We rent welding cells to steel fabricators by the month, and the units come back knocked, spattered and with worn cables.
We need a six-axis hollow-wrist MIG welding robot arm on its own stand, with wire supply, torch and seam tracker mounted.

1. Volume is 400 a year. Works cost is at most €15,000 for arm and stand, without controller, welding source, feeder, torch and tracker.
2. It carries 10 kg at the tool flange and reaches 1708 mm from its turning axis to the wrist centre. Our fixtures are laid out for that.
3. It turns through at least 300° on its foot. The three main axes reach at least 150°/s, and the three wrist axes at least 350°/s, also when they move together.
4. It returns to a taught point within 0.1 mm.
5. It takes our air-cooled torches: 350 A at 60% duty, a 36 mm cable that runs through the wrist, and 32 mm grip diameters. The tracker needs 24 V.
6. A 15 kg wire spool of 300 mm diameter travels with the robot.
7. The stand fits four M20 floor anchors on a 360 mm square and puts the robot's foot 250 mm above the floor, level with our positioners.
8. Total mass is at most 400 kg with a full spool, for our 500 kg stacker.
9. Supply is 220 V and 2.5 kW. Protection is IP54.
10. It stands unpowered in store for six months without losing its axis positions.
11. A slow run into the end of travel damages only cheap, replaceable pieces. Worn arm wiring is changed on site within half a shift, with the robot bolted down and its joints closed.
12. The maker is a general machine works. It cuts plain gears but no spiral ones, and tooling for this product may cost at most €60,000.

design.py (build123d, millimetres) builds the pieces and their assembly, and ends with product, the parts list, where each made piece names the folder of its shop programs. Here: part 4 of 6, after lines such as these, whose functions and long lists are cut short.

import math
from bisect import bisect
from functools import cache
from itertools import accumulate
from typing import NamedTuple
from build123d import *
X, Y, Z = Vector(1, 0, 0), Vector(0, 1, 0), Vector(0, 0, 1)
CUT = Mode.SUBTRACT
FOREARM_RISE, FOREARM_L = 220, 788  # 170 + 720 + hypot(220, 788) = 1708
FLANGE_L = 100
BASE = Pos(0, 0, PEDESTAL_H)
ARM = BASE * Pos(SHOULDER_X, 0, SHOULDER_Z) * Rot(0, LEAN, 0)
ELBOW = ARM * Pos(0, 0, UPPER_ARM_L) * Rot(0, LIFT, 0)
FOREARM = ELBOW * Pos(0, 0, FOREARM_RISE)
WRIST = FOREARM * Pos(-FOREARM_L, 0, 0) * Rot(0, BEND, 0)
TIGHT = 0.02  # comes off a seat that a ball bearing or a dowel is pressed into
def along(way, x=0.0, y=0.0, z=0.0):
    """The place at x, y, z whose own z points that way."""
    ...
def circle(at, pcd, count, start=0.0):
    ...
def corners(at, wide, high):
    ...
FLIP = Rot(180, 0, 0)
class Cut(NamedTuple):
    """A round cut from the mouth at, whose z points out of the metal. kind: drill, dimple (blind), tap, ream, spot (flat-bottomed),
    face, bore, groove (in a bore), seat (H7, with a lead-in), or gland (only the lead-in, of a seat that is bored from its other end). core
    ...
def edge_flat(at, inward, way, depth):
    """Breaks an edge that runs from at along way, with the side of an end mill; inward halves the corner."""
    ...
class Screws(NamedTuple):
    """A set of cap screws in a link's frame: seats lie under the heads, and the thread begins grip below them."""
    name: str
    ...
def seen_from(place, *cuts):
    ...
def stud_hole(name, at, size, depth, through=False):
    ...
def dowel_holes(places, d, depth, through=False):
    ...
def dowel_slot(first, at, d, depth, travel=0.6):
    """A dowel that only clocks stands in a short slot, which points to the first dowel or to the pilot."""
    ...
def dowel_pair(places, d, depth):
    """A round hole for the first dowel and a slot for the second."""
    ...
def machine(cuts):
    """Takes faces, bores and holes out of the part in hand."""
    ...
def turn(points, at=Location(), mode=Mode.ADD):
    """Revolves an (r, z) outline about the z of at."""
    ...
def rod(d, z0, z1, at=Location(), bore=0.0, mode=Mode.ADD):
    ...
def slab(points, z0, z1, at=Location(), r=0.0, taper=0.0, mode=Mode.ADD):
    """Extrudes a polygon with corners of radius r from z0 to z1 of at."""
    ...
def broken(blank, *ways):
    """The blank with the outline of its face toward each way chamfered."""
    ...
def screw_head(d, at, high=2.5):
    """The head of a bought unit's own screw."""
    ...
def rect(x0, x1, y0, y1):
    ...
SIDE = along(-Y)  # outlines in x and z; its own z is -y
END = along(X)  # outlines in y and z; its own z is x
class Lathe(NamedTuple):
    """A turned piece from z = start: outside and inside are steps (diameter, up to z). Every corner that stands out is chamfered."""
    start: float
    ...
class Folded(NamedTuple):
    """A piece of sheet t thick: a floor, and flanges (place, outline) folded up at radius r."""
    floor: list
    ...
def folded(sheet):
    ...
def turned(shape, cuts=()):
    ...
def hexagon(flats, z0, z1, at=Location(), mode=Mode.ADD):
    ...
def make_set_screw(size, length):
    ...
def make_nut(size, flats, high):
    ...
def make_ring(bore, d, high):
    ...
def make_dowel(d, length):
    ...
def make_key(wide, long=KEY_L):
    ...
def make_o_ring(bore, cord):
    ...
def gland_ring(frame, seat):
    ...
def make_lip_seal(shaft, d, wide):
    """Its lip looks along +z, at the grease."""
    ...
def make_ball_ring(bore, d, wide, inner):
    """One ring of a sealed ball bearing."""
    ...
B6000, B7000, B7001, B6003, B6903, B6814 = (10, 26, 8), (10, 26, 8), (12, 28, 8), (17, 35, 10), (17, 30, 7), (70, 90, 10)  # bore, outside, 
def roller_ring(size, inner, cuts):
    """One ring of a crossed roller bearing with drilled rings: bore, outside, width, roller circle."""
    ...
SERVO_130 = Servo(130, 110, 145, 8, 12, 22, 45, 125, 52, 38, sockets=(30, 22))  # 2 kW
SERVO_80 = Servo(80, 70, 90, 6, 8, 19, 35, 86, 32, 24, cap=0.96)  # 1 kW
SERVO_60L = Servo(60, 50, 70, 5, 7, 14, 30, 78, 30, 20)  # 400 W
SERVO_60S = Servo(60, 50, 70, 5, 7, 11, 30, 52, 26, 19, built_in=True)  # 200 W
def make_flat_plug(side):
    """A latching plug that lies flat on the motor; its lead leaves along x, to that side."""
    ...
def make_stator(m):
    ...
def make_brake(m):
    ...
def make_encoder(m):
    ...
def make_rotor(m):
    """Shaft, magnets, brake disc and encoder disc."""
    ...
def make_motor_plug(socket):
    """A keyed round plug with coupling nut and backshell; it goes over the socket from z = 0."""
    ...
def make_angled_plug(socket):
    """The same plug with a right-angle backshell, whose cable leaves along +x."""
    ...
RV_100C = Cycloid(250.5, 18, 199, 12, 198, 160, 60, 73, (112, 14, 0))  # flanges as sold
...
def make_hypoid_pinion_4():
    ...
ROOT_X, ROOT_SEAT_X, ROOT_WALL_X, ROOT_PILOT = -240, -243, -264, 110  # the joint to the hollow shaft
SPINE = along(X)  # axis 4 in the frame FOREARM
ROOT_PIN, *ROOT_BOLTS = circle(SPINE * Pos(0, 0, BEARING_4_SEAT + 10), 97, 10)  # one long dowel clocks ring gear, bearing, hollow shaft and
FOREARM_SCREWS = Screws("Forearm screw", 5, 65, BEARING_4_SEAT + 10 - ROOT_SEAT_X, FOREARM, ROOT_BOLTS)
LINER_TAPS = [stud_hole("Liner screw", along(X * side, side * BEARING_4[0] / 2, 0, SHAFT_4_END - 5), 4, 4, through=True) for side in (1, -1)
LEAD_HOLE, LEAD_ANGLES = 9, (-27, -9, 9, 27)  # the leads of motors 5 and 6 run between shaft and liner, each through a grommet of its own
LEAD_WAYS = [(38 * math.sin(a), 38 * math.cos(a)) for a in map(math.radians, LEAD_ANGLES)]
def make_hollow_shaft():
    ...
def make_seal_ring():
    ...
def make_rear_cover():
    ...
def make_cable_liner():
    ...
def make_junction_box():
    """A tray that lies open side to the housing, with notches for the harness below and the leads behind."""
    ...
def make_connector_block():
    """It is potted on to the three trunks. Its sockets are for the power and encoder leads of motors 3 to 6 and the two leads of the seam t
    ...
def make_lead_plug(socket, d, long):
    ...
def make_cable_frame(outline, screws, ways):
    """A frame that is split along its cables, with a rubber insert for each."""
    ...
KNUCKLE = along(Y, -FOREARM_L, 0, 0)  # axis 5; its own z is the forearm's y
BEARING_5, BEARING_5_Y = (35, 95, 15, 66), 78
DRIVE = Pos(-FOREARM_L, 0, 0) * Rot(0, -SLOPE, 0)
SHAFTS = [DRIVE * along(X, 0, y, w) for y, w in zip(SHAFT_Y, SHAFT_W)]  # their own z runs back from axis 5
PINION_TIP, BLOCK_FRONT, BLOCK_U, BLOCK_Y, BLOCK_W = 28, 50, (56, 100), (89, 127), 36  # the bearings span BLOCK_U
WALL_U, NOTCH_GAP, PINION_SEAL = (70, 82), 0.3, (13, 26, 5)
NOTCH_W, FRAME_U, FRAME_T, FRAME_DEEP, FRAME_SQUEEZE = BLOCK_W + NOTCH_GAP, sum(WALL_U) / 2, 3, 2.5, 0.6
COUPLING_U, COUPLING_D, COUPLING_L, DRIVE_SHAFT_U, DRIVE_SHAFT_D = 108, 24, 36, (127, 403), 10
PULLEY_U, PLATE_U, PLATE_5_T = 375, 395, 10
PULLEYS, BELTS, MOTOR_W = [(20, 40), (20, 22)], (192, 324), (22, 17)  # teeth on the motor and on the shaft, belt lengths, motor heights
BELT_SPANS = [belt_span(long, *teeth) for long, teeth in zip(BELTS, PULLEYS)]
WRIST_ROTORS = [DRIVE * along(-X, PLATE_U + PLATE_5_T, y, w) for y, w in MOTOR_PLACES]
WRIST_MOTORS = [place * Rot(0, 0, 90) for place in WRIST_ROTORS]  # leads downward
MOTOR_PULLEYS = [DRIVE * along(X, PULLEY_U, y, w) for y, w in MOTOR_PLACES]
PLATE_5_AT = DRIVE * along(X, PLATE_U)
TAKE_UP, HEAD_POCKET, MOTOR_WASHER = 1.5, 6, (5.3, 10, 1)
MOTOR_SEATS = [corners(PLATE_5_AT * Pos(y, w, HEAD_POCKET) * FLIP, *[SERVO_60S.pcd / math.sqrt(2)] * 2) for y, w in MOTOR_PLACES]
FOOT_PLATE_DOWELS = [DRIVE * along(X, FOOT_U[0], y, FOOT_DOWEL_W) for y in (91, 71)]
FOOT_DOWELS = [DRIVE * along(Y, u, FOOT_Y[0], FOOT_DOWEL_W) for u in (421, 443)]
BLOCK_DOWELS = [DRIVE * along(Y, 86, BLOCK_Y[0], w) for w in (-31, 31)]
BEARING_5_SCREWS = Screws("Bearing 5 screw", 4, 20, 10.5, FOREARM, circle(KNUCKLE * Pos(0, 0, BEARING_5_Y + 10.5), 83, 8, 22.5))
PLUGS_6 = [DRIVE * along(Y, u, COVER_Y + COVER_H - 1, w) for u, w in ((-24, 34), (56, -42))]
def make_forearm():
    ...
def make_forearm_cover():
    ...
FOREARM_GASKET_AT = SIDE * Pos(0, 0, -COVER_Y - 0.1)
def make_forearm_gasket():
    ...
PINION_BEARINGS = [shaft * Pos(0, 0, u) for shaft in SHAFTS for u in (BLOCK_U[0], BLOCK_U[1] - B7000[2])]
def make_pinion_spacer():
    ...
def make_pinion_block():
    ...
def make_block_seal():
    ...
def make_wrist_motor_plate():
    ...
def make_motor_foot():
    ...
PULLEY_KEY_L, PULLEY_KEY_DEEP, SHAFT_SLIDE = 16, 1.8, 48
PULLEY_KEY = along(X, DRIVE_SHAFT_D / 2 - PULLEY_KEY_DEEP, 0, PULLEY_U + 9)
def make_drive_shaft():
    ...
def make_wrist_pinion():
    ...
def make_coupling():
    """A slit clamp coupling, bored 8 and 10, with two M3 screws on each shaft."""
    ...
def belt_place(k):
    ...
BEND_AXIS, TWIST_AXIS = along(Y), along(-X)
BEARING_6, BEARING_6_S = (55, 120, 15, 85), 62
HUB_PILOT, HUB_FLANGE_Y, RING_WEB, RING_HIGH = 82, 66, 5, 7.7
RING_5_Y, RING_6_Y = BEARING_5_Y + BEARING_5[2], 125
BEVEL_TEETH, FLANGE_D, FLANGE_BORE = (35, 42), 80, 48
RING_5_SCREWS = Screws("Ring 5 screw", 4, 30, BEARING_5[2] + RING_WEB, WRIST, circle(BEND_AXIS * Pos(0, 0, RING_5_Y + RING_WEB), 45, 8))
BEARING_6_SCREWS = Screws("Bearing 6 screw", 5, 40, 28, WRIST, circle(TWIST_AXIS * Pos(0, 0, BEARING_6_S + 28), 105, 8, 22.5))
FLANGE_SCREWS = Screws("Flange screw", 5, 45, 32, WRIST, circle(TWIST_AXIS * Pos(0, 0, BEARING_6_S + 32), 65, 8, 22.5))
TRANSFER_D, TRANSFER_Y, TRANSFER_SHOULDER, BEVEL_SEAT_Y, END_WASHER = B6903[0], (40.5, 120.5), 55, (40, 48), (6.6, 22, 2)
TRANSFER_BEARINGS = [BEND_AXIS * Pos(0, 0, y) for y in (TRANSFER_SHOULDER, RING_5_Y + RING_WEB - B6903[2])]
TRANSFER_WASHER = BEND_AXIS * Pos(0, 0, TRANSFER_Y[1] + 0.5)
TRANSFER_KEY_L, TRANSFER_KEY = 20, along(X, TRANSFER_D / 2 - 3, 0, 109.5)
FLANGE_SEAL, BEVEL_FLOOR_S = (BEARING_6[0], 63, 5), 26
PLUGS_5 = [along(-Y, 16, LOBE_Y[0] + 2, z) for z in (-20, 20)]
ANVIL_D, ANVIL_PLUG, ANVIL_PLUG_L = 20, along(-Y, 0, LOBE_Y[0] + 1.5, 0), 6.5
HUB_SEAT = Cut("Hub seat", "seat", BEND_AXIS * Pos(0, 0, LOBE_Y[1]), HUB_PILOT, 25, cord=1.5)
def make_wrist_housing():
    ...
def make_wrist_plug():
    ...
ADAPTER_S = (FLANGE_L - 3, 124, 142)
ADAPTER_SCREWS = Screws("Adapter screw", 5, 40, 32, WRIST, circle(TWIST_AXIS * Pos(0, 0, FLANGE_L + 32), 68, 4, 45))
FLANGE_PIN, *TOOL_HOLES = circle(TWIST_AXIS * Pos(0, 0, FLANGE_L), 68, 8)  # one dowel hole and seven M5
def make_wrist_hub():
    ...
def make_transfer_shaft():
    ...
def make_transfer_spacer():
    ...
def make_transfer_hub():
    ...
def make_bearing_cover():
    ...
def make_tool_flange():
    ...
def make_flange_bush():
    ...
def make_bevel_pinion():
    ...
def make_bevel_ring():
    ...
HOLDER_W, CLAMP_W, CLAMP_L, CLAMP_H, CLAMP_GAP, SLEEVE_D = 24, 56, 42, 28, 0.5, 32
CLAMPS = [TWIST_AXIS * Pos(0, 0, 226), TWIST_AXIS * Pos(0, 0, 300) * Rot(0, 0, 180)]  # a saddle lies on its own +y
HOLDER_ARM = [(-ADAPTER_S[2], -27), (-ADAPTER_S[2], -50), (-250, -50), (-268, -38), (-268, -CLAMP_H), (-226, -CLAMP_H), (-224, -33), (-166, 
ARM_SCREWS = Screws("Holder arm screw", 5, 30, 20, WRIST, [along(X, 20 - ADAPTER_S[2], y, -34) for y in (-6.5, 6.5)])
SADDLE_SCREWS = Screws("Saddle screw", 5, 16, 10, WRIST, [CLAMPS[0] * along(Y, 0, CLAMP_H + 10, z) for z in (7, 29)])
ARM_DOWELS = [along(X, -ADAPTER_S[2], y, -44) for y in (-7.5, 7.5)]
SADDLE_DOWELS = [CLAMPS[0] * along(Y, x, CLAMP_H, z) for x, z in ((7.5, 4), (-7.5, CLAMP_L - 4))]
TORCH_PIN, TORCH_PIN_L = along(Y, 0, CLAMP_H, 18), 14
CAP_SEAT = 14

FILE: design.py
CLAMP_SCREWS = [Screws(name, 5, 25, CAP_SEAT + CLAMP_GAP, WRIST, [c * along(-Y, x, -CAP_SEAT, z) for x in (-22, 22) for z in (9, CLAMP_L - 9)]) for name, c in zip(("Torch clamp screw", "Tracker clamp screw"), CLAMPS)]
TRACKER_PLATE_T = 6
PLATE_CLAMP_SCREWS = Screws("Tracker plate screw", 5, 16, TRACKER_PLATE_T, WRIST, [CLAMPS[1] * along(-X, -CLAMP_W / 2 - TRACKER_PLATE_T, 22, z) for z in (7, CLAMP_L - 7)])
NECK_S, NECK_ANGLE, NECK_R, TIP_L = 438, 24, 60, 178
BOOT_S, GAS_WAY = 146, 7
NOZZLE = Pos(-NECK_S, 0, 0) * Rot(0, -NECK_ANGLE, 0)  # the nozzle lies along its -x
TRACKER_TOP, TRACKER_FOOT = 21, -92
TRACKER = [(TRACKER_TOP, 46), (TRACKER_TOP, 118), (4, 150), (-8, 159), (-76, 159), (TRACKER_FOOT, 147), (TRACKER_FOOT, 46)]
TRACKER_SCREWS = Screws("Tracker screw", 5, 14, TRACKER_PLATE_T, WRIST, [NOZZLE * along(Y, x, CLAMP_W / 2 + TRACKER_PLATE_T, 62) for x in (5, -45)])
TRACKER_PLUGS = [NOZZLE * along(X, TRACKER_TOP, 0, z) for z in (72, 104)]

ADAPTER = Lathe(ADAPTER_S[0], [(90, ADAPTER_S[1]), (102, ADAPTER_S[2])], [(FLANGE_D, FLANGE_L), (FLANGE_BORE, ADAPTER_S[2])], edge=1)
ADAPTER_CUTS = seen_from(TWIST_AXIS, ADAPTER_SCREWS.sunk(10), ADAPTER_SCREWS.clear(), ARM_SCREWS.sunk(ADAPTER_S[2] - 20 - FLANGE_L), ARM_SCREWS.clear(),
                         [dowel_slot(TWIST_AXIS, FLANGE_PIN * FLIP, 5, 6)], dowel_holes([d * FLIP for d in ARM_DOWELS], 4, 8))
HOLDER_ARM_CUTS = [*ARM_SCREWS.tapped(), *SADDLE_SCREWS.sunk(12), *SADDLE_SCREWS.clear(), *dowel_pair(ARM_DOWELS, 4, 6), *dowel_holes([d * FLIP for d in SADDLE_DOWELS], 4, 7)]
SADDLE_CUTS = [*seen_from(CLAMPS[0], CLAMP_SCREWS[0].tapped(), SADDLE_SCREWS.tapped(), dowel_pair(SADDLE_DOWELS, 4, 7)), *seen_from(CLAMPS[1], PLATE_CLAMP_SCREWS.tapped()),
               *dowel_holes([TORCH_PIN], 4 - TIGHT, CLAMP_H - SLEEVE_D / 2 + 0.5, True)]
CAP_CUTS = seen_from(CLAMPS[0], CLAMP_SCREWS[0].sunk(CLAMP_H - CAP_SEAT), CLAMP_SCREWS[0].clear(through=CAP_SEAT - CLAMP_GAP))


def make_torch_adapter():
    return turned(ADAPTER, ADAPTER_CUTS)


@cache
def holder_arm_blank():
    with BuildPart() as arm:
        slab(HOLDER_ARM, -HOLDER_W / 2, HOLDER_W / 2, SIDE)
        fillet([e for e in arm.edges().filter_by(Axis.Y) if abs(e.center().Z + 33) < 0.1], 6.5)
    return arm.part


def make_holder_arm():
    with BuildPart() as arm:
        add(holder_arm_blank())
        machine(HOLDER_ARM_CUTS)
    return arm.part


@cache
def clamp_half(side):
    with BuildPart() as half:
        slab(rect(-CLAMP_W / 2, CLAMP_W / 2, side * CLAMP_GAP, side * CLAMP_H), 0, CLAMP_L, r=1.5)
        rod(SLEEVE_D, 0, CLAMP_L, mode=CUT)
    return half.part


def make_clamp_saddle():
    with BuildPart() as saddle:
        add(clamp_half(1))
        machine(SADDLE_CUTS)
    return saddle.part


def make_clamp_cap():
    with BuildPart() as cap:
        add(clamp_half(-1))
        machine(CAP_CUTS)
    return cap.part


TRACKER_PLATE_AT = SIDE * Pos(0, 0, -CLAMP_W / 2 - TRACKER_PLATE_T)


def make_tracker_plate():
    with BuildPart() as plate:
        slab([(-299, 10), (-299, 36), (-420, 74), (-440, 80), (-520, 44), (-506, 16), (-440, 24), (-350, 10)], 0, TRACKER_PLATE_T, r=5)
        machine(seen_from(TRACKER_PLATE_AT, PLATE_CLAMP_SCREWS.clear(), TRACKER_SCREWS.clear()))
    return plate.part


def make_torch_boot():
    with BuildPart() as boot:
        turn([(GAS_WAY / 2, BOOT_S), (26, BOOT_S), (26, 162), (20, 182), (18, 198), (GAS_WAY / 2, 198)])
    return boot.part


NECK_D, NECK_LEG = 21, NECK_R * math.tan(math.radians(NECK_ANGLE / 2))


def neck(d, bore, start):
    """A tube from start to the end of the neck's bend."""
    rod(d, start, NECK_S - NECK_LEG, TWIST_AXIS, bore)
    with BuildSketch(Plane(TWIST_AXIS * Pos(0, 0, NECK_S - NECK_LEG))) as ring:
        Circle(d / 2)
        Circle(bore / 2, mode=CUT)
    revolve(ring.sketch, Axis((NECK_LEG - NECK_S, 0, -NECK_R), -Y), NECK_ANGLE)


def make_neck_sleeve():
    with BuildPart() as sleeve:
        neck(NECK_D + 4, NECK_D + 0.1, 408)
    return sleeve.part


def make_torch_body():
    """The brass current and gas tube with its nuts, and the bent neck."""
    with BuildPart() as torch:
        rod(24, 198, 372, TWIST_AXIS)
        hexagon(27, 198, 222, TWIST_AXIS)
        hexagon(27, 274, 296, TWIST_AXIS)
        neck(NECK_D, GAS_WAY, 372)
        turn([(0, NECK_LEG), (8, NECK_LEG), (8, 130), (6, 132), (4, 150), (3, TIP_L - 2), (0.6, TIP_L - 2), (0.6, TIP_L + 15), (0, TIP_L + 15)], NOZZLE * TWIST_AXIS)
        rod(GAS_WAY, 198, 372, TWIST_AXIS, mode=CUT)
        rod(GAS_WAY, NECK_LEG, 128, NOZZLE * TWIST_AXIS, mode=CUT)
        for way in (Y, Z):
            rod(3, -9, 9, NOZZLE * along(way, -125), mode=CUT)  # the gas diffuser's holes
    return torch.part


def pin_hole(clamp):
    return seen_from(TWIST_AXIS, [Cut("Pin", "spot", clamp * TORCH_PIN, 4.02, TORCH_PIN_L + 0.3)])

def make_torch_sleeves():
    with BuildPart() as sleeve:
        turn([(12, 222), (SLEEVE_D / 2, 222), (SLEEVE_D / 2, 268), (22, 268), (22, 274), (12, 274)])
        machine(pin_hole(CLAMPS[0]))
    return sleeve.part


def make_torch_neck_nut():
    return turned(Lathe(296, [(SLEEVE_D, 344), (48, 364)], [(24, 364)], edge=1), pin_hole(CLAMPS[1]))


def make_torch_insulator():
    return turned(Lathe(13, [(24, 22), (36, 40), (24, 94)], [(16, 94)], edge=1))


def make_gas_nozzle():
    with BuildPart() as nozzle:
        turn([(8, 94), (12, 94), (12, 150), (9, TIP_L), (7.5, TIP_L), (10, 150), (10, 120), (8, 120)])
    return nozzle.part


TRACKER_TAPS = seen_from(NOZZLE, TRACKER_SCREWS.tapped())


def make_seam_tracker():
    with BuildPart() as tracker:
        slab(TRACKER, -CLAMP_W / 2, CLAMP_W / 2, SIDE, r=6)
        chamfer(tracker.edges().group_by(Axis.Y)[0] + tracker.edges().group_by(Axis.Y)[-1], 2.5)
        cover_screw = along(-Y, -3, -CLAMP_W / 2, 73)
        rod(11, -2.5, 0, cover_screw, mode=CUT)
        screw_head(8, cover_screw * Pos(0, 0, -2.5))
        slab(rect(-52, -36, -7, 7), 158, 160, r=2, mode=CUT)  # the window of its lamp
        machine(TRACKER_TAPS)
    return tracker.part


def make_tracker_shield():
    with BuildPart() as shield:
        slab([(TRACKER_FOOT, 54), (TRACKER_FOOT, 128), (-112, 122), (-118, 58)], -22, 22, SIDE)
        slab(rect(-125, TRACKER_FOOT - 5, 68, 112), -14, 14, SIDE, mode=CUT)
    return shield.part


def make_tracker_plug():
    return turned(Lathe(0, [(12, 14), (15, 44), (9, 56)], edge=1))


# ======== Wire feeder and its bracket (frame ELBOW) ========
FEEDER_X, FEEDER_Y, FEEDER_Z, FEEDER_NOTCH = (40, 300), (-130, 30), (132, 328), (96, 252)
INSULATOR_H = FEEDER_Z[0] - SHELF_Z
INSULATORS = corners(Pos(205, -40, SHELF_Z), 150, 100)
INSULATOR_SCREWS = Screws("Insulator screw", 6, 12, SHELF_T, ELBOW, [p * Pos(0, 0, -SHELF_T) * FLIP for p in INSULATORS])
SHELF = along(-Z, 0, 0, SHELF_Z)
FEEDER_TAPS = [stud_hole("Insulator", p * Pos(0, 0, INSULATOR_H) * FLIP, 6, 10, through=True) for p in INSULATORS]
KNOB, LATCHES = along(-Y, 198, FEEDER_Y[0], 188), [along(-Y, FEEDER_NOTCH[0], FEEDER_Y[0], z) for z in (160, 240)]
TORCH_SOCKET_X, COUPLER_L, GUARD_L, FEEDER_GUARD_L, DROOP_R = -34, 14, 220, 150, 160
CONDUIT_SOCKET = stud_hole("Conduit", ROLL * Pos(0, 0, FEEDER_X[1] + 12), 12, 18, through=True)
INLET_L, FEEDER_INLETS = 16, [along(Y, x, FEEDER_Y[1], 170) for x in (240, 200, 160)]  # welding current, gas, control


SHELF_X0, SHELF_Y0, SHELF_Y1 = FEEDER_PAD_X + SHELF_T + SHELF_R, SHELF_T + SHELF_R - SHELF_Y[1], -SHELF_T - SHELF_R - SHELF_Y[0]
CHEEK = [(SHELF_X0 + 4, 0), (SHELF_END, 0), (SHELF_END, 16), (262, 22), (SHELF_X0 + 22, 76), (SHELF_X0 + 4, 76)]
FEEDER_BRACKET = Folded(rect(SHELF_X0, SHELF_END, SHELF_Y0, SHELF_Y1), [
    (Pos(0, SHELF_Y0, 0) * Rot(0, 0, -90), CHEEK), (Pos(0, SHELF_Y1, 0) * Rot(0, 0, 90), [(-x, high) for x, high in CHEEK]),
    (Pos(SHELF_X0, 0, 0) * Rot(0, 0, 180), rect(4 - SHELF_Y1, -4 - SHELF_Y0, 0, 78))], SHELF_T, SHELF_R, seen_from(SHELF, SHELF_SCREWS.clear(), INSULATOR_SCREWS.clear()))


def make_feeder_bracket():
    """A shelf with a flange to the housing and two tapered cheeks, folded from one blank."""
    return folded(FEEDER_BRACKET)


def make_insulator():
    with BuildPart() as insulator:
        hexagon(20, 0, INSULATOR_H)
        rod(6, INSULATOR_H, INSULATOR_H + 8)
        rod(6, 0, 10, mode=CUT)
    return insulator.part


def make_feeder_case():
    (x0, x1), (y0, y1), (z0, z1), (notch_x, notch_z) = FEEDER_X, FEEDER_Y, FEEDER_Z, FEEDER_NOTCH
    with BuildPart() as case:
        slab(rect(x0, x1, z0, z1), -y1, -y0, SIDE, r=14)
        chamfer(case.edges().group_by(Axis.Y)[0] + case.edges().group_by(Axis.Y)[-1], 3)
        slab(rect(x0 + 3, x1 - 3, z0 + 10, z1 - 3), 3 - y1, -y0 - 4, SIDE, r=11, mode=CUT)
        slab(rect(x0 - 20, notch_x, z0 - 20, notch_z), -y1, -y0, SIDE, r=6, mode=CUT)
        slab(rect(142, 268, 200, 262), -y0 - 2, -y0, SIDE, r=6, mode=CUT)
        rod(20, x1 - 4, x1, ROLL, mode=CUT)
        for inlet, d in zip(FEEDER_INLETS, (26, 12, 18)):
            rod(d, 0, INLET_L, inlet)
        rod(6, 0, 12, KNOB)
        for place in corners(along(-Y, 205, y0, 228), 142, 38):
            rod(7, 0, 2, place)  # lamps and keys
        screw_head(8, along(-Y, x1 - 13, y0, z1 - 13))
        slab(rect(-88, y1 - 3, notch_z + 2, z1 - 6), x0 - 2, x0 + 1, END, r=4)  # the front plate, with the screws of the gas valve
        for place in corners(along(-X, x0 - 2, -26, 292), 40, 28):
            screw_head(8, place)
        for latch in LATCHES:  # the toggle catches of the cover, with their levers shut
            slab([(-24, 18), (-24, -4), (8, -4), (12, 0), (-20, 0), (-20, 18)], -10, 10, latch * SIDE * FLIP)
            slab([(-18, -4), (-16, -7), (2, -7), (8, -4)], -6, 6, latch * SIDE * FLIP)
        machine(FEEDER_TAPS)
    return case.part


def make_feeder_drive():
    """Roll plate with four rolls and two pressure arms, geared motor, gas valve, torch socket and conduit socket."""
    z0 = FEEDER_Z[0]
    with BuildPart() as drive:
        slab(rect(50, 200, z0 + 10, 250), 12, 24, SIDE, r=6)
        for x in (115, 165):
            for z in (-17, 17):
                rod(33, -12, 8, along(Y, x, 0, FOREARM_RISE + z))
            rod(14, 236, 300, Pos(x, -6, 0))
        rod(74, 24, 112, along(-Y, 62, 0, 212))
        slab(rect(44, 94, z0 + 2, 182), -20, 104, SIDE, r=8)
        turn([(0, TORCH_SOCKET_X), (24, TORCH_SOCKET_X), (27, TORCH_SOCKET_X + 4), (27, 4), (20, 6), (20, 44), (26, 44), (26, 60), (9, 62), (9, 98), (3, 98), (3, 280), (10, 280), (10, FEEDER_X[1] + 12), (0, FEEDER_X[1] + 12)], ROLL)
        slab(rect(190, 250, z0 + 10, 190), 12, 110, SIDE, r=4)
        for y in (-12, -48, -84):
            screw_head(8, along(-X, 44, y, 150))
        machine([CONDUIT_SOCKET])
    return drive.part


def make_feeder_panel():
    with BuildPart() as panel:
        slab(rect(142.2, 267.8, 200.2, 261.8), -FEEDER_Y[0] - 2, -FEEDER_Y[0] + 1, SIDE, r=6)
        for x in (172, 205, 238):
            slab(rect(x - 11, x + 11, 228, 252), -FEEDER_Y[0], -FEEDER_Y[0] + 1, SIDE, r=2, mode=CUT)
        rod(46, -2, 1, KNOB, mode=CUT)
    return panel.part


def make_feeder_knob():
    return turned(Lathe(0, [(40, 4), (32, 20)], edge=1.5), [Cut("Shaft", "spot", FLIP, 6, 12)])


def droop(angle):
    """The conduit's place behind the feeder's bend guard, where it has sunk through so many degrees."""
    return CONDUIT_SOCKET.at * Pos(0, -DROOP_R, COUPLER_L + FEEDER_GUARD_L) * Rot(angle, 0, 0) * Pos(0, DROOP_R, 0)


NIPPLE_D, NIPPLE_L = 16, 24


def make_conduit_coupling(stud):
    """Its thread points to -z, and the bend guard is pressed onto its nipple."""
    with BuildPart() as coupling:
        rod(12, -stud, 0)
        hexagon(19, 0, COUPLER_L - 6)
        rod(24, COUPLER_L - 6, COUPLER_L)
        rod(NIPPLE_D, COUPLER_L, COUPLER_L + NIPPLE_L)
    return coupling.part


def make_conduit_end(long, tip):
    """The tapered bend guard behind a coupling."""
    with BuildPart() as end:
        turn([(0, COUPLER_L), (13, COUPLER_L), (13, COUPLER_L + long / 3), (tip / 2, COUPLER_L + long), (0, COUPLER_L + long)])
        rod(NIPPLE_D, COUPLER_L, COUPLER_L + NIPPLE_L, mode=CUT)
    return end.part


# ======== Spool, its bracket and the wire guide (frame BASE) ========
SPOOL_D, SPOOL_W, SPOOL_X, SPOOL_Z, SPOOL_GAP = 300, 100, 388, 425, 19  # D300 spool on a 50 mm hub
GUARD_R, GUARD_WINDOW, COIL_D = 186, (38, 66), 280  # the wire leaves through the window, from a full spool and from an empty one
SPINDLE = along(-Y, SPOOL_X, SPOOL_PAD_Y - BRACKET_T, SPOOL_Z)
BRACKET_AT = along(-Y, 0, SPOOL_PAD_Y, 0)
GUIDE_ANGLE, GUIDE_ROOT, GUIDE_L, GUIDE_W, GUIDE_T, GUIDE_R, GUIDE_REACH = 28, 24, 445, 70, 8, 12, 113
GUIDE = SPINDLE * Pos(0, 0, -BRACKET_T - GUIDE_T) * Rot(0, 0, GUIDE_ANGLE)
GUIDE_SCREWS = Screws("Guide arm screw, thread lock", 8, 16, GUIDE_T, BASE, [GUIDE * Pos(x, y, 0) * FLIP for x, y in ((42, -18), (42, 18), (78, 0))])
GUIDE_EYE = GUIDE * along(X, GUIDE_L + GUIDE_R + GUIDE_T, 0, BRACKET_T + GUIDE_T + SPOOL_GAP + SPOOL_W / 2)
BRACKET_HOLES, BRACKET_TAPS = seen_from(BRACKET_AT, BRACKET_SCREWS.clear()), seen_from(BRACKET_AT, GUIDE_SCREWS.tapped(through=BRACKET_T))


def spool_bracket_blank():
    with BuildPart() as bracket:
        slab([(-34, 196), (112, 196), (206, 372), (440, 372), (490, 440), (466, 484), (140, 484), (60, 390), (-34, 236)], 0, BRACKET_T, r=12)
        rod(17, 0, BRACKET_T, Pos(SPOOL_X, SPOOL_Z, 0), mode=CUT)
        machine(BRACKET_HOLES + BRACKET_TAPS)
    return bracket.part


def make_spool_bracket():
    return broken(spool_bracket_blank(), Z, -Z)


# The wire, and with it the straightener and the conduit's coupling, are at welding voltage. Two shoulder washers keep them off the earthed guide arm, by 2.75 in its hole and 4 on its faces
GUIDE_HOLE, EYE_WASHER_D, EYE_WASHER_T, STRAIGHTENER_FOOT = 18, 30, 4, 10
EYE_WASHERS = [GUIDE_EYE, GUIDE_EYE * Pos(0, 0, -GUIDE_T) * FLIP]
SPOOL_COUPLING, STRAIGHTENER = (w * Pos(0, 0, EYE_WASHER_T) for w in EYE_WASHERS)
EYE_STUD_L, STRAIGHTENER_L = 2 * EYE_WASHER_T + GUIDE_T + STRAIGHTENER_FOOT - 1, 54
GUIDE_TAB = [(-GUIDE_W / 2, 0), (GUIDE_W / 2, 0), (GUIDE_W / 2, GUIDE_REACH - 12), (GUIDE_W / 2 - 12, GUIDE_REACH), (12 - GUIDE_W / 2, GUIDE_REACH), (-GUIDE_W / 2, GUIDE_REACH - 12)]
GUIDE_ARM = Folded(rect(GUIDE_ROOT, GUIDE_L, -GUIDE_W / 2, GUIDE_W / 2), [(Pos(GUIDE_L, 0, 0), GUIDE_TAB)], GUIDE_T, GUIDE_R, seen_from(GUIDE, GUIDE_SCREWS.clear(), [Cut("Conduit", "drill", GUIDE_EYE, GUIDE_HOLE, GUIDE_T)]))
GUIDE_TIP = Vector(GUIDE_L + GUIDE_R + GUIDE_T, 0, GUIDE_T + GUIDE_R + GUIDE_REACH)
GUIDE_ENDS = [edge_flat(at, inward, way, GUIDE_W / 2) for at, inward in ((X * GUIDE_ROOT, X + Z), (GUIDE_TIP, -X - Z), (GUIDE_TIP - X * GUIDE_T, X - Z)) for way in (Y, -Y)]


def make_guide_arm():
    with BuildPart() as arm:
        add(broken(folded(GUIDE_ARM), Y, -Y))
        machine(GUIDE_ENDS)
    return arm.part


def make_insulating_washer():
    return turned(Lathe(0.5 - GUIDE_T / 2, [(GUIDE_HOLE - 0.4, 0), (EYE_WASHER_D, EYE_WASHER_T)], [(12.5, EYE_WASHER_T)], edge=0.3))


def make_wire_straightener():
    """Three rolls on a plate, whose foot is the nut of the conduit's coupling."""
    with BuildPart() as straightener:
        slab(rect(-26, 26, -12, 12), 0, STRAIGHTENER_FOOT, r=2)
        slab(rect(-22, 22, 7, 12), STRAIGHTENER_FOOT, STRAIGHTENER_L)
        for x, z in ((-8.6, 21), (8.6, 33), (-8.6, 45)):
            rod(16, -7, 4, along(-Y, x, 0, z))
        rod(12, 0, STRAIGHTENER_FOOT, mode=CUT)
    return straightener.part


def make_spool_spindle():
    return turned(Lathe(-26, [(16, 0), (70, 6), (30, 122), (38, 126)], edge=1), [Cut("Brake screw", "spot", Pos(0, 0, 126), 20, 6)])


def make_spool_hub():
    with BuildPart() as hub:
        end = SPOOL_GAP + SPOOL_W
        turn([(15.03, 6), (32, 6), (32, 12), (55, 14), (55, SPOOL_GAP), (25, SPOOL_GAP), (25, end + 14), (21, end + 14), (21, 122), (15.03, 122)])
        rod(9, SPOOL_GAP - 1, SPOOL_GAP + 10, Pos(44.5, 0, 0))
    return hub.part


def make_spool_nut():
    with BuildPart() as nut:
        turn(Lathe(0, [(72, 14)], [(50, 14)], edge=1.5).outline)
        for place in circle(Location(), 80, 8):
            rod(14, 4, 14, place, mode=CUT)
    return nut.part


def make_spool():
    r = SPOOL_D / 2
    with BuildPart() as spool:
        turn([(25.25, 0), (r, 0), (r, 6), (78, 6), (78, SPOOL_W - 6), (r, SPOOL_W - 6), (r, SPOOL_W), (72, SPOOL_W), (70, SPOOL_W - 24), (31, SPOOL_W - 24), (31, SPOOL_W), (25.25, SPOOL_W)])
        with BuildSketch(Plane.XY.offset(SPOOL_W)):
            with PolarLocations(114, 24):
                Rectangle(64, 3)
        extrude(amount=-2, mode=CUT)
        rod(10, 0, 14, Pos(44.5, 0, 0), mode=CUT)
    return spool.part


def make_wire_coil():
    return make_ring(156, COIL_D, SPOOL_W - 12)


def make_spool_guard():
    with BuildPart() as guard:
        turn([(35, 3), (GUARD_R - 4, 3), (GUARD_R, 8), (GUARD_R - 2, 92), (GUARD_R - 4, 92), (GUARD_R - 2.5, 9), (GUARD_R - 5, 5), (35, 5)])
        slab([(0, 0), *[(2 * GUARD_R * math.cos(a), 2 * GUARD_R * math.sin(a)) for a in map(math.radians, GUARD_WINDOW)]], 20, 100, mode=CUT)
    return guard.part


# ======== Reducers, gear sets and bearings, with the holes that their neighbours need ========
OUTPUT_2, OUTPUT_3 = HUB_2 * Pos(0, 0, REDUCER_2_Y), HUB_3 * Pos(0, 0, REDUCER_3_Y)
CARRIER_1_CUTS = [*seen_from(REDUCER_1, CARRIER_SCREWS.tapped()), Cut("Input bearing", "bore", Pos(0, 0, 40.05), B6814[1] + 0.1, 10.1)]
OUTPUT_2_CUTS = seen_from(OUTPUT_2, OUTPUT_2_SCREWS.tapped(), dowel_holes(HUB_DOWELS[:1], HUB_DOWEL, 11))
OUTPUT_3_CUTS = seen_from(OUTPUT_3, OUTPUT_3_SCREWS.tapped(), dowel_holes(HUB_DOWELS[1:], HUB_DOWEL, 11))
BEARING_4_AT, RING_4_AT = SPINE * Pos(0, 0, BEARING_4_X), SPINE * Pos(0, 0, BEARING_4_SEAT)
BEARING_5_AT, RING_5_AT, RING_6_AT = BEND_AXIS * Pos(0, 0, BEARING_5_Y), BEND_AXIS * Pos(0, 0, RING_5_Y), BEND_AXIS * Pos(0, 0, RING_6_Y) * FLIP
BEARING_6_AT = TWIST_AXIS * Pos(0, 0, BEARING_6_S)


def make_reducer_1_case():
    return cycloid_case(RV_100C, seen_from(REDUCER_1, CASE_1_SCREWS.clear()))


def make_reducer_1_carrier():
    return cycloid_output(RV_100C, CARRIER_1_CUTS)


def make_reducer_2_case():
    return cycloid_case(RV_100N, seen_from(REDUCER_2, CASE_2_SCREWS.clear()))


def make_reducer_2_output():
    return cycloid_output(RV_100N, OUTPUT_2_CUTS)


def make_reducer_3_case():
    return cycloid_case(RV_42N, seen_from(REDUCER_3, CASE_3_SCREWS.clear()))


def make_reducer_3_output():
    return cycloid_output(RV_42N, OUTPUT_3_CUTS)


def make_hypoid_ring_4():
    return hypoid_ring(BEARING_4[0], 118, 132, 12, 10, PINION_4_X - 9.3 - BEARING_4_SEAT, 80, seen_from(RING_4_AT, FOREARM_SCREWS.clear(through=10), dowel_holes([ROOT_PIN], 5.1, 10, True)))


@cache
def make_wrist_ring():
    return hypoid_ring(BEARING_5[0], 60, 96, 12, RING_WEB, RING_HIGH, 60, seen_from(RING_5_AT, RING_5_SCREWS.clear(through=RING_WEB)))


def make_bearing_4(inner):
    return roller_ring(BEARING_4, inner, seen_from(BEARING_4_AT, FOREARM_SCREWS._replace(seats=[ROOT_PIN, *ROOT_BOLTS]).clear(10, 22)) if inner else seen_from(ROLL * Pos(0, 0, BEARING_4_X), BEARING_4_SCREWS.clear(10)))


def make_bearing_5(inner):
    return roller_ring(BEARING_5, inner, seen_from(BEARING_5_AT, RING_5_SCREWS.clear(RING_WEB)) if inner else seen_from(KNUCKLE * Pos(0, 0, BEARING_5_Y), BEARING_5_SCREWS.sunk(4.5), BEARING_5_SCREWS.clear()))


def make_bearing_6(inner):
    return roller_ring(BEARING_6, inner, seen_from(BEARING_6_AT, FLANGE_SCREWS.clear(17) if inner else BEARING_6_SCREWS.clear(13)))


if __name__ == "__main__":
    big_motors = [BASE * STATOR_1, BASE * MOTOR_2]
    (power_1, encoder_1), (power_2, encoder_2) = [[m * lead * Pos(0, 0, 4) for lead in SERVO_130.leads] for m in big_motors]
    wrist_motors = [FOREARM * m for m in WRIST_MOTORS]
    shafts = [FOREARM * s for s in SHAFTS]
    shaft_pulleys = [s * Pos(0, 0, PULLEY_U) for s in shafts]
    pinion_bearings, shaft_bearings = [FOREARM * b for b in PINION_BEARINGS], [s * Pos(0, 0, PLATE_U) for s in shafts]
    buffers = [BASE * BUFFER_1, *[BASE * b for b in BUFFERS_2], ARM * BUFFER_3]
    stop_blocks = [BASE * STOP_1, ARM * STOP_2, *[ELBOW * s for s in STOPS_3], *buffers]
    earth_lugs = [BASE * PANEL_LUG, BASE * BASE_LUG, ARM * ARM_LUG]
    grease_plugs = [frame * p for frame, places in ((BASE, PLUGS_1 + PLUGS_2), (ELBOW, PLUGS_3 + PLUGS_4), (WRIST, PLUGS_5), (FOREARM, PLUGS_6),
                                                  (BASE, [OUTLET_1]), (ARM, HUB_OUTLETS), (ELBOW, [SPUR_INLET, SPUR_OUTLET])) for p in places]
    pulley_screws = [FOREARM * p * PULLEY_SCREW.at * Pos(0, 0, -0.5) for p in MOTOR_PULLEYS] + [p * along(X, DRIVE_SHAFT_D / 2 - PULLEY_KEY_DEEP + 3 + 6, 0, PULLEY_HUB / 2) for p in shaft_pulleys]
    motor_sockets = [[m * lead for lead in SERVO_60S.leads] for m in wrist_motors]
    holder_dowels = [d * Pos(0, 0, -5) for d in ARM_DOWELS] + [d * Pos(0, 0, -6) for d in SADDLE_DOWELS]
    foot_dowels = [d * Pos(0, 0, -7) for d in FOOT_DOWELS] + [d * Pos(0, 0, -5) for d in FOOT_PLATE_DOWELS]
    pinion_nuts = [ELBOW * PINION_4 * Pos(0, 0, WHEEL_4_Z) * FLIP, *[s * Pos(0, 0, BLOCK_U[1]) for s in shafts]]
    saddle, cap, stop_block, wrist_pinion, coupling, drive_shaft = make_clamp_saddle(), make_clamp_cap(), make_stop_block(), make_wrist_pinion(), make_coupling(), make_drive_shaft()
    guard, lead_plug, insulator, tracker_plug = make_tube_guard(), make_lead_plug(12, 16, LEAD_PLUG_L), make_insulator(), make_tracker_plug()
    sleeve, lug, blanking_plug, pinion_spacer = make_buffer_sleeve(), make_earth_lug(), make_blanking_plug(), make_pinion_spacer()
    trunk_plug, trunk_socket, socket_clip, eye_washer = make_trunk_plug(), make_trunk_socket(), make_socket_clip(), make_insulating_washer()

    assembly = Compound(children=[
        Location() * make_pedestal_foot(),  # Pedestal foot-1
        Pos(0, 0, PLATE_T) * make_pedestal_column(),  # Pedestal column-1
        BASE * TOP_AT * make_pedestal_top(),  # Pedestal top-1
        BASE * make_base(),  # Base-1
        *[BASE * d * Pos(0, 0, -16) * make_dowel(BASE_DOWEL, 32) for d in BASE_DOWELS],  # Base dowel
        BASE * FLOOR_GASKET_AT * make_floor_gasket(),  # Floor gasket-1
        BASE * FLOOR_COVER_AT * make_floor_cover(),  # Floor cover-1
        BASE * SERVICE_GASKET_AT * make_service_gasket(),  # Service gasket-1
        BASE * SERVICE_COVER_AT * make_service_cover(),  # Service cover-1
        *[BASE * c * socket_clip for c in TRUNK_CLIPS],  # Socket clip
        *[BASE * s * trunk_socket for s in TRUNK_SOCKETS.values()],  # Trunk socket
        *[BASE * p * trunk_plug for p in TRUNK_PLUGS.values()],  # Trunk plug
        BASE * make_cable_tube(),  # Cable tube-1
        gland_ring(BASE, TUBE_SEAT),  # Cable tube O-ring-1
        *[BASE * p * guard for p in (Pos(0, 0, CABLE_TUBE.end), along(-Z, 0, 0, CABLE_TUBE.start))],  # Tube guard
        *[BASE * c.at * blanking_plug for c in BASE_HOLDS + TURNTABLE_HOLDS],  # Blanking plug
        *[p * lug for p in earth_lugs],  # Earth lug
        BASE * PANEL_LUG * Pos(0, 0, LUG_T) * make_nut(5, 8, 4.7),  # Earth nut-1
        BASE * PANEL * Pos(0, 0, -0.9) * make_connector_gasket(),  # Connector gasket-1
        BASE * PANEL * make_connector_plate(),  # Connector plate-1
        BASE * PANEL * POWER * Pos(0, 0, PANEL_T) * make_panel_socket(*SHELL_32),  # Power socket-1
        BASE * PANEL * SIGNAL * Pos(0, 0, PANEL_T) * make_panel_socket(*SHELL_20),  # Signal socket-1
        BASE * PANEL * WELDING * Pos(0, 0, PANEL_T) * make_panel_socket(*SHELL_20),  # Welding socket-1
        BASE * PANEL * GAS_INLET * Pos(0, 0, PANEL_T) * make_gas_fitting(),  # Gas fitting-1
        BASE * PANEL * GAS_INLET * FLIP * make_nut(12, 18, 6),  # Gas fitting nut-1
        BASE * DOOR_GASKET_AT * make_door_gasket(),  # Door gasket-1
        BASE * DOOR * make_battery_door(),  # Battery door-1
        *[BASE * s * make_ring(3, 4.2, STANDOFF_L) for s in STANDOFFS],  # Board standoff
        BASE * BOARD * make_encoder_battery_board(),  # Encoder battery board-1
        BASE * HOLDER * make_cell_holder(),  # Cell holder-1
        BASE * CELL * make_dowel(CELL_D, CELL_L),  # Encoder cell-1
        BASE * REDUCER_1 * make_reducer_1_carrier(),  # Reducer 1 carrier-1
        BASE * REDUCER_1 * make_reducer_1_case(),  # Reducer 1 case-1
        BASE * REDUCER_1 * make_reducer_1_input(),  # Reducer 1 input-1
        BASE * REDUCER_1 * Pos(0, 0, RING_Z) * make_o_ring(195, CORD),  # Reducer 1 O-ring-1
        BASE * CENTRE_GEAR_AT * make_centre_gear(),  # Centre gear-1
        BASE * make_turntable(),  # Turntable-1

        BASE * Pos(0, 0, CENTRE_BEARING_Z) * make_ball_ring(*B6814, False),  # Centre bearing outer ring-1
        BASE * Pos(0, 0, CENTRE_BEARING_Z) * make_ball_ring(*B6814, True),  # Centre bearing inner ring-1
        BASE * along(-Z, 0, 0, SEAL_1_Z + SEAL_1[2]) * make_lip_seal(*SEAL_1),  # Axis 1 lip seal-1
        BASE * TUBE_SEAL_AT * make_tube_seal(),  # Tube seal-1
        BASE * CLAMP_POST * make_spacer(6, 10, POST_L),  # Clamp post-1
        *[m * make_stator(SERVO_130) for m in big_motors],  # Main motor stator
        *[m * make_brake(SERVO_130) for m in big_motors],  # Main motor brake
        *[m * make_encoder(SERVO_130) for m in big_motors],  # Main motor encoder
        *[BASE * m * make_rotor(SERVO_130) for m in (MOTOR_1, MOTOR_2)],  # Main motor rotor
        *[gland_ring(BASE, seat) for seat in (MOTOR_1_SEAT, MOTOR_2_GLAND)],  # Main motor O-ring
        power_1 * make_angled_plug(SERVO_130.sockets[0]),  # Angled power plug-1
        encoder_1 * make_angled_plug(SERVO_130.sockets[1]),  # Angled encoder plug-1
        power_2 * make_motor_plug(SERVO_130.sockets[0]),  # Power plug-1
        encoder_2 * make_motor_plug(SERVO_130.sockets[1]),  # Encoder plug-1
        BASE * MOTOR_1 * make_axis_1_pinion(),  # Axis 1 pinion-1
        BASE * MOTOR_1 * PINION_1_SCREW.at * Pos(0, 0, -1) * make_set_screw(6, 8),  # Pinion set screw-1
        BASE * REDUCER_2 * make_reducer_2_case(),  # Reducer 2 case-1
        ARM * OUTPUT_2 * make_reducer_2_output(),  # Reducer 2 output-1
        BASE * MOTOR_2 * input_gear(SERVO_130, RV_100N, INPUT_2_REACH, INPUT_2_SCREW),  # Reducer 2 input gear-1
        BASE * REDUCER_2 * Pos(0, 0, RING_Z) * make_o_ring(175, CORD),  # Reducer 2 O-ring-1
        *[s * stop_block for s in stop_blocks],  # Stop block
        *[b * Pos(0, 0, SLEEVE_Z) * sleeve for b in buffers],  # Buffer sleeve
        *[p * make_grease_plug() for p in grease_plugs],  # Grease plug
        ARM * make_upper_arm(),  # Upper arm-1
        *[ARM * d * Pos(0, 0, -10) * make_dowel(HUB_DOWEL, 20) for d in HUB_DOWELS],  # Hub dowel
        ARM * HUB_COVERS[0] * make_shoulder_cover(),  # Shoulder cover-1
        ARM * HUB_COVERS[1] * make_elbow_cover(),  # Elbow cover-1
        *[ARM * c * make_cable_clip(WELD_CABLE_D) for c in WELD_CLIPS],  # Cable clip
        *[frame * c * make_cable_clip(HARNESS_D) for frame, clips in ((BASE, POST_CLIPS), (ARM, HARNESS_CLIPS)) for c in clips],  # Harness clip
        ELBOW * make_elbow_housing(),  # Elbow housing-1
        ELBOW * REDUCER_3 * make_reducer_3_case(),  # Reducer 3 case-1
        ARM * OUTPUT_3 * make_reducer_3_output(),  # Reducer 3 output-1
        ELBOW * MOTOR_3 * input_gear(SERVO_80, RV_42N, INPUT_3_REACH, INPUT_3_SCREW),  # Reducer 3 input gear-1
        ELBOW * REDUCER_3 * Pos(0, 0, RING_Z) * make_o_ring(132, CORD),  # Reducer 3 O-ring-1
        ELBOW * MOTOR_3 * make_stator(SERVO_80),  # Motor 3 stator-1
        ELBOW * MOTOR_3 * make_brake(SERVO_80),  # Motor 3 brake-1
        ELBOW * MOTOR_3 * make_encoder(SERVO_80),  # Motor 3 encoder-1
        ELBOW * MOTOR_3 * make_rotor(SERVO_80),  # Motor 3 rotor-1
        gland_ring(ELBOW, MOTOR_3_GLAND),  # Motor 3 O-ring-1
        ELBOW * MOTOR_4 * make_stator(SERVO_60L),  # Motor 4 stator-1
        ELBOW * MOTOR_4 * make_brake(SERVO_60L),  # Motor 4 brake-1
        ELBOW * MOTOR_4 * make_encoder(SERVO_60L),  # Motor 4 encoder-1
        ELBOW * ROTOR_4 * make_rotor(SERVO_60L),  # Motor 4 rotor-1
        gland_ring(ELBOW, MOTOR_4_SEAT),  # Motor 4 O-ring-1
        ELBOW * ROTOR_4 * make_axis_4_driver_gear(),  # Axis 4 driver gear-1
        ELBOW * ROTOR_4 * DRIVER_4_SCREW.at * make_set_screw(4, 6),  # Driver set screw-1
        ELBOW * PLATE_4_AT * make_motor_4_plate(),  # Motor 4 plate-1
        *[ELBOW * d * Pos(0, 0, -8) * make_dowel(5, 16) for d in PLATE_4_DOWELS],  # Plate dowel
        ELBOW * PINION_4 * make_pinion_cartridge(),  # Pinion cartridge-1
        *[ELBOW * b * make_ball_ring(*B7001, False) for b in PINION_4_BEARINGS],  # Cartridge bearing outer ring
        *[ELBOW * b * make_ball_ring(*B7001, True) for b in PINION_4_BEARINGS],  # Cartridge bearing inner ring
        ELBOW * PINION_4_BEARINGS[0] * make_cartridge_spacer(),  # Cartridge spacer-1
        ELBOW * PINION_4_AT * make_hypoid_pinion_4(),  # Hypoid pinion 4-1
        ELBOW * WHEEL_KEY * make_key(4),  # Wheel key-1
        ELBOW * PINION_4 * Pos(0, 0, WHEEL_4_Z) * make_axis_4_wheel(),  # Axis 4 wheel-1
        *[n * make_nut(10, 16, 5) for n in pinion_nuts],  # Pinion nut
        ELBOW * ROLL * Pos(0, 0, BEARING_4_X) * make_bearing_4(False),  # Axis 4 bearing outer ring-1
        FOREARM * BEARING_4_AT * make_bearing_4(True),  # Axis 4 bearing inner ring-1
        FOREARM * RING_4_AT * make_hypoid_ring_4(),  # Hypoid ring 4-1
        FOREARM * SPINE * make_hollow_shaft(),  # Hollow shaft-1
        FOREARM * ROOT_PIN * FLIP * make_dowel(5, 60),  # Root dowel-1
        FOREARM * SPINE * make_cable_liner(),  # Cable liner-1
        *[FOREARM * SPINE * c.at * Pos(0, 0, -0.2) * make_set_screw(4, 6) for c in LINER_TAPS],  # Liner set screw
        *[FOREARM * SPINE * Pos(y, z, ROOT_WALL_X) * make_ring(LEAD_D, LEAD_HOLE + 0.4, ROOT_SEAT_X - ROOT_WALL_X - 1) for y, z in LEAD_WAYS],  # Lead grommet
        ELBOW * ROLL * make_seal_ring(),  # Seal ring-1
        ELBOW * ROLL * Pos(0, 0, BEARING_4_X - 5) * make_o_ring(161, CORD),  # Seal ring O-ring-1
        ELBOW * ROLL * Pos(0, 0, ROLL_FRONT) * make_lip_seal(ROOT_PILOT, 130, 12),  # Axis 4 front lip seal-1
        ELBOW * ROLL * make_rear_cover(),  # Rear cover-1
        ELBOW * ROLL * Pos(0, 0, ROLL_REAR + 10) * FLIP * make_lip_seal(BEARING_4[0], 100, 10),  # Axis 4 rear lip seal-1
        ELBOW * ROLL * Pos(0, 0, ROLL_REAR - 5) * make_o_ring(136, CORD),  # Rear cover O-ring-1
        ELBOW * JUNCTION * make_junction_box(),  # Junction box-1
        *[ELBOW * s * make_spacer(4, 7, SPACER_L) for s in SPACERS],  # Box spacer
        ELBOW * make_connector_block(),  # Connector block-1
        *[ELBOW * p * lead_plug for p in LOWER_PORTS + WRIST_PORTS],  # Lead plug
        ELBOW * POWER_3_PORT * make_lead_plug(17, 21, POWER_3_PLUG_L),  # Motor 3 power plug-1
        ELBOW * make_cable_frame(LOWER_FRAME, LOWER_FRAME_SCREWS, LOWER_WAYS),  # Lower cable frame-1
        ELBOW * make_cable_frame(REAR_FRAME, REAR_FRAME_SCREWS, [(p, LEAD_D) for p in WRIST_PORTS]),  # Rear cable frame-1
        FOREARM * make_forearm(),  # Forearm-1
        FOREARM * FOREARM_GASKET_AT * make_forearm_gasket(),  # Forearm gasket-1
        FOREARM * make_forearm_cover(),  # Forearm cover-1
        *[m * make_stator(SERVO_60S) for m in wrist_motors],  # Wrist motor stator
        *[m * make_brake(SERVO_60S) for m in wrist_motors],  # Wrist motor brake
        *[m * make_encoder(SERVO_60S) for m in wrist_motors],  # Wrist motor encoder
        *[FOREARM * r * make_rotor(SERVO_60S) for r in WRIST_ROTORS],  # Wrist motor rotor
        FOREARM * PLATE_5_AT * make_wrist_motor_plate(),  # Wrist motor plate-1
        *[s * make_flat_plug(-1) for s in motor_sockets[0]],  # Motor 5 plug
        *[s * make_flat_plug(1) for s in motor_sockets[1]],  # Motor 6 plug
        *[FOREARM * s * make_ring(*MOTOR_WASHER) for seats in MOTOR_SEATS for s in seats],  # Motor washer
        *[FOREARM * d * make_dowel(4, 12) for d in foot_dowels],  # Foot dowel
        FOREARM * DRIVE * make_motor_foot(),  # Motor foot-1
        *[FOREARM * p * make_pulley(PULLEYS[0][0], SERVO_60S.shaft) for p in MOTOR_PULLEYS],  # Motor pulley
        shaft_pulleys[0] * make_pulley(PULLEYS[0][1], DRIVE_SHAFT_D),  # Axis 5 pulley-1
        shaft_pulleys[1] * make_pulley(PULLEYS[1][1], DRIVE_SHAFT_D),  # Axis 6 pulley-1
        *[p * make_set_screw(4, 6) for p in pulley_screws],  # Pulley set screw
        FOREARM * belt_place(0) * make_belt(BELT_SPANS[0], *PULLEYS[0]),  # Axis 5 belt-1
        FOREARM * belt_place(1) * make_belt(BELT_SPANS[1], *PULLEYS[1]),  # Axis 6 belt-1
        *[s * drive_shaft for s in shafts],  # Drive shaft
        *[s * PULLEY_KEY * make_key(3, PULLEY_KEY_L) for s in shafts],  # Pulley key
        *[s * Pos(0, 0, COUPLING_U) * coupling for s in shafts],  # Shaft coupling
        FOREARM * DRIVE * make_pinion_block(),  # Pinion block-1
        FOREARM * DRIVE * along(X, FRAME_U - FRAME_T / 2) * make_block_seal(),  # Pinion block seal-1
        *[s * Pos(0, 0, BLOCK_U[0] - 0.5) * FLIP * make_lip_seal(*PINION_SEAL) for s in shafts],  # Pinion lip seal
        *[FOREARM * d * Pos(0, 0, -7) * make_dowel(4, 12) for d in BLOCK_DOWELS],  # Block dowel
        *[b * make_ball_ring(*B7000, False) for b in pinion_bearings],  # Pinion bearing outer ring
        *[b * make_ball_ring(*B7000, True) for b in pinion_bearings],  # Pinion bearing inner ring
        *[b * pinion_spacer for b in pinion_bearings[::2]],  # Pinion spacer
        *[b * make_ball_ring(*B6000, False) for b in shaft_bearings],  # Shaft bearing outer ring
        *[b * make_ball_ring(*B6000, True) for b in shaft_bearings],  # Shaft bearing inner ring
        *[s * Pos(0, 0, PINION_TIP) * wrist_pinion for s in shafts],  # Wrist hypoid pinion
        *[WRIST * r * make_wrist_ring() for r in (RING_5_AT, RING_6_AT)],  # Wrist hypoid ring
        FOREARM * KNUCKLE * Pos(0, 0, BEARING_5_Y) * make_bearing_5(False),  # Axis 5 bearing outer ring-1
        WRIST * BEARING_5_AT * make_bearing_5(True),  # Axis 5 bearing inner ring-1
        FOREARM * KNUCKLE * Pos(0, 0, BEARING_5_Y - 8.8) * make_lip_seal(55, 68, 8),  # Axis 5 lip seal-1
        WRIST * make_wrist_housing(),  # Wrist housing-1
        WRIST * ANVIL_PLUG * make_wrist_plug(),  # Wrist plug-1
        WRIST * BEND_AXIS * make_wrist_hub(),  # Wrist hub-1
        gland_ring(WRIST, HUB_SEAT),  # Wrist hub O-ring-1
        WRIST * TRANSFER_BEARINGS[0] * make_ball_ring(*B6003, False),  # Bevel bearing outer ring-1
        WRIST * TRANSFER_BEARINGS[0] * make_ball_ring(*B6003, True),  # Bevel bearing inner ring-1
        WRIST * TRANSFER_BEARINGS[1] * make_ball_ring(*B6903, False),  # Transfer bearing outer ring-1
        WRIST * TRANSFER_BEARINGS[1] * make_ball_ring(*B6903, True),  # Transfer bearing inner ring-1
        WRIST * BEND_AXIS * make_transfer_shaft(),  # Transfer shaft-1
        WRIST * TRANSFER_BEARINGS[0] * make_transfer_spacer(),  # Transfer spacer-1
        WRIST * BEND_AXIS * TRANSFER_KEY * make_key(5, TRANSFER_KEY_L),  # Key-1
        WRIST * TRANSFER_WASHER * make_ring(*END_WASHER),  # End washer-1
        WRIST * BEND_AXIS * make_transfer_hub(),  # Transfer hub-1
        WRIST * BEND_AXIS * make_bevel_pinion(),  # Bevel pinion-1
        WRIST * TWIST_AXIS * make_bevel_ring(),  # Bevel ring-1
        WRIST * BEARING_6_AT * make_bearing_6(False),  # Axis 6 bearing outer ring-1
        WRIST * BEARING_6_AT * make_bearing_6(True),  # Axis 6 bearing inner ring-1
        WRIST * TWIST_AXIS * make_bearing_cover(),  # Bearing cover-1
        WRIST * TWIST_AXIS * Pos(0, 0, FLANGE_L - 4) * FLIP * make_lip_seal(FLANGE_D, 92, 7),  # Axis 6 lip seal-1
        WRIST * TWIST_AXIS * make_tool_flange(),  # Tool flange-1
        WRIST * TWIST_AXIS * Pos(0, 0, BEVEL_FLOOR_S - FLANGE_SEAL[2]) * make_lip_seal(*FLANGE_SEAL),  # Axis 6 rear lip seal-1
        WRIST * FLANGE_PIN * Pos(0, 0, -7) * make_dowel(5, 12),  # Flange dowel-1
        WRIST * TWIST_AXIS * make_flange_bush(),  # Flange bush-1
        WRIST * TWIST_AXIS * make_torch_adapter(),  # Torch adapter-1
        WRIST * make_holder_arm(),  # Holder arm-1
        *[WRIST * d * make_dowel(4, 12) for d in holder_dowels],  # Holder dowel
        *[WRIST * c * TORCH_PIN * FLIP * make_dowel(4, TORCH_PIN_L) for c in CLAMPS],  # Torch pin
        *[WRIST * c * saddle for c in CLAMPS],  # Clamp saddle
        *[WRIST * c * cap for c in CLAMPS],  # Clamp cap
        WRIST * make_torch_body(),  # Torch body-1
        WRIST * make_neck_sleeve(),  # Torch neck sleeve-1
        WRIST * TWIST_AXIS * make_torch_boot(),  # Torch boot-1
        WRIST * TWIST_AXIS * make_torch_sleeves(),  # Torch insulating sleeve-1
        WRIST * TWIST_AXIS * make_torch_neck_nut(),  # Torch neck nut-1
        WRIST * NOZZLE * TWIST_AXIS * make_torch_insulator(),  # Nozzle insulator-1
        WRIST * NOZZLE * TWIST_AXIS * make_gas_nozzle(),  # Gas nozzle-1
        WRIST * TRACKER_PLATE_AT * make_tracker_plate(),  # Tracker plate-1
        WRIST * NOZZLE * make_seam_tracker(),  # Seam tracker-1
        WRIST * NOZZLE * make_tracker_shield(),  # Spatter shield-1
        *[WRIST * p * tracker_plug for p in TRACKER_PLUGS],  # Tracker plug
        ELBOW * SHELF * make_feeder_bracket(),  # Feeder bracket-1
        *[ELBOW * p * insulator for p in INSULATORS],  # Feeder insulator
        ELBOW * make_feeder_case(),  # Feeder case-1
        ELBOW * make_feeder_drive(),  # Feeder roll drive-1
        ELBOW * make_feeder_panel(),  # Feeder panel-1
        ELBOW * KNOB * make_feeder_knob(),  # Feeder knob-1
        ELBOW * CONDUIT_SOCKET.at * make_conduit_coupling(16),  # Feeder conduit coupling-1
        ELBOW * CONDUIT_SOCKET.at * make_conduit_end(FEEDER_GUARD_L, 23),  # Feeder conduit end-1
        BASE * BRACKET_AT * make_spool_bracket(),  # Spool bracket-1
        BASE * GUIDE * make_guide_arm(),  # Guide arm-1
        *[BASE * w * eye_washer for w in EYE_WASHERS],  # Insulating washer
        BASE * SPOOL_COUPLING * make_conduit_coupling(EYE_STUD_L),  # Spool conduit coupling-1
        BASE * SPOOL_COUPLING * make_conduit_end(GUARD_L, 14),  # Spool conduit end-1
        BASE * STRAIGHTENER * make_wire_straightener(),  # Wire straightener-1
        BASE * SPINDLE * make_spool_spindle(),  # Spool spindle-1
        BASE * SPINDLE * Pos(0, 0, -BRACKET_T) * FLIP * make_nut(16, 24, 14.8),  # Spindle nut-1
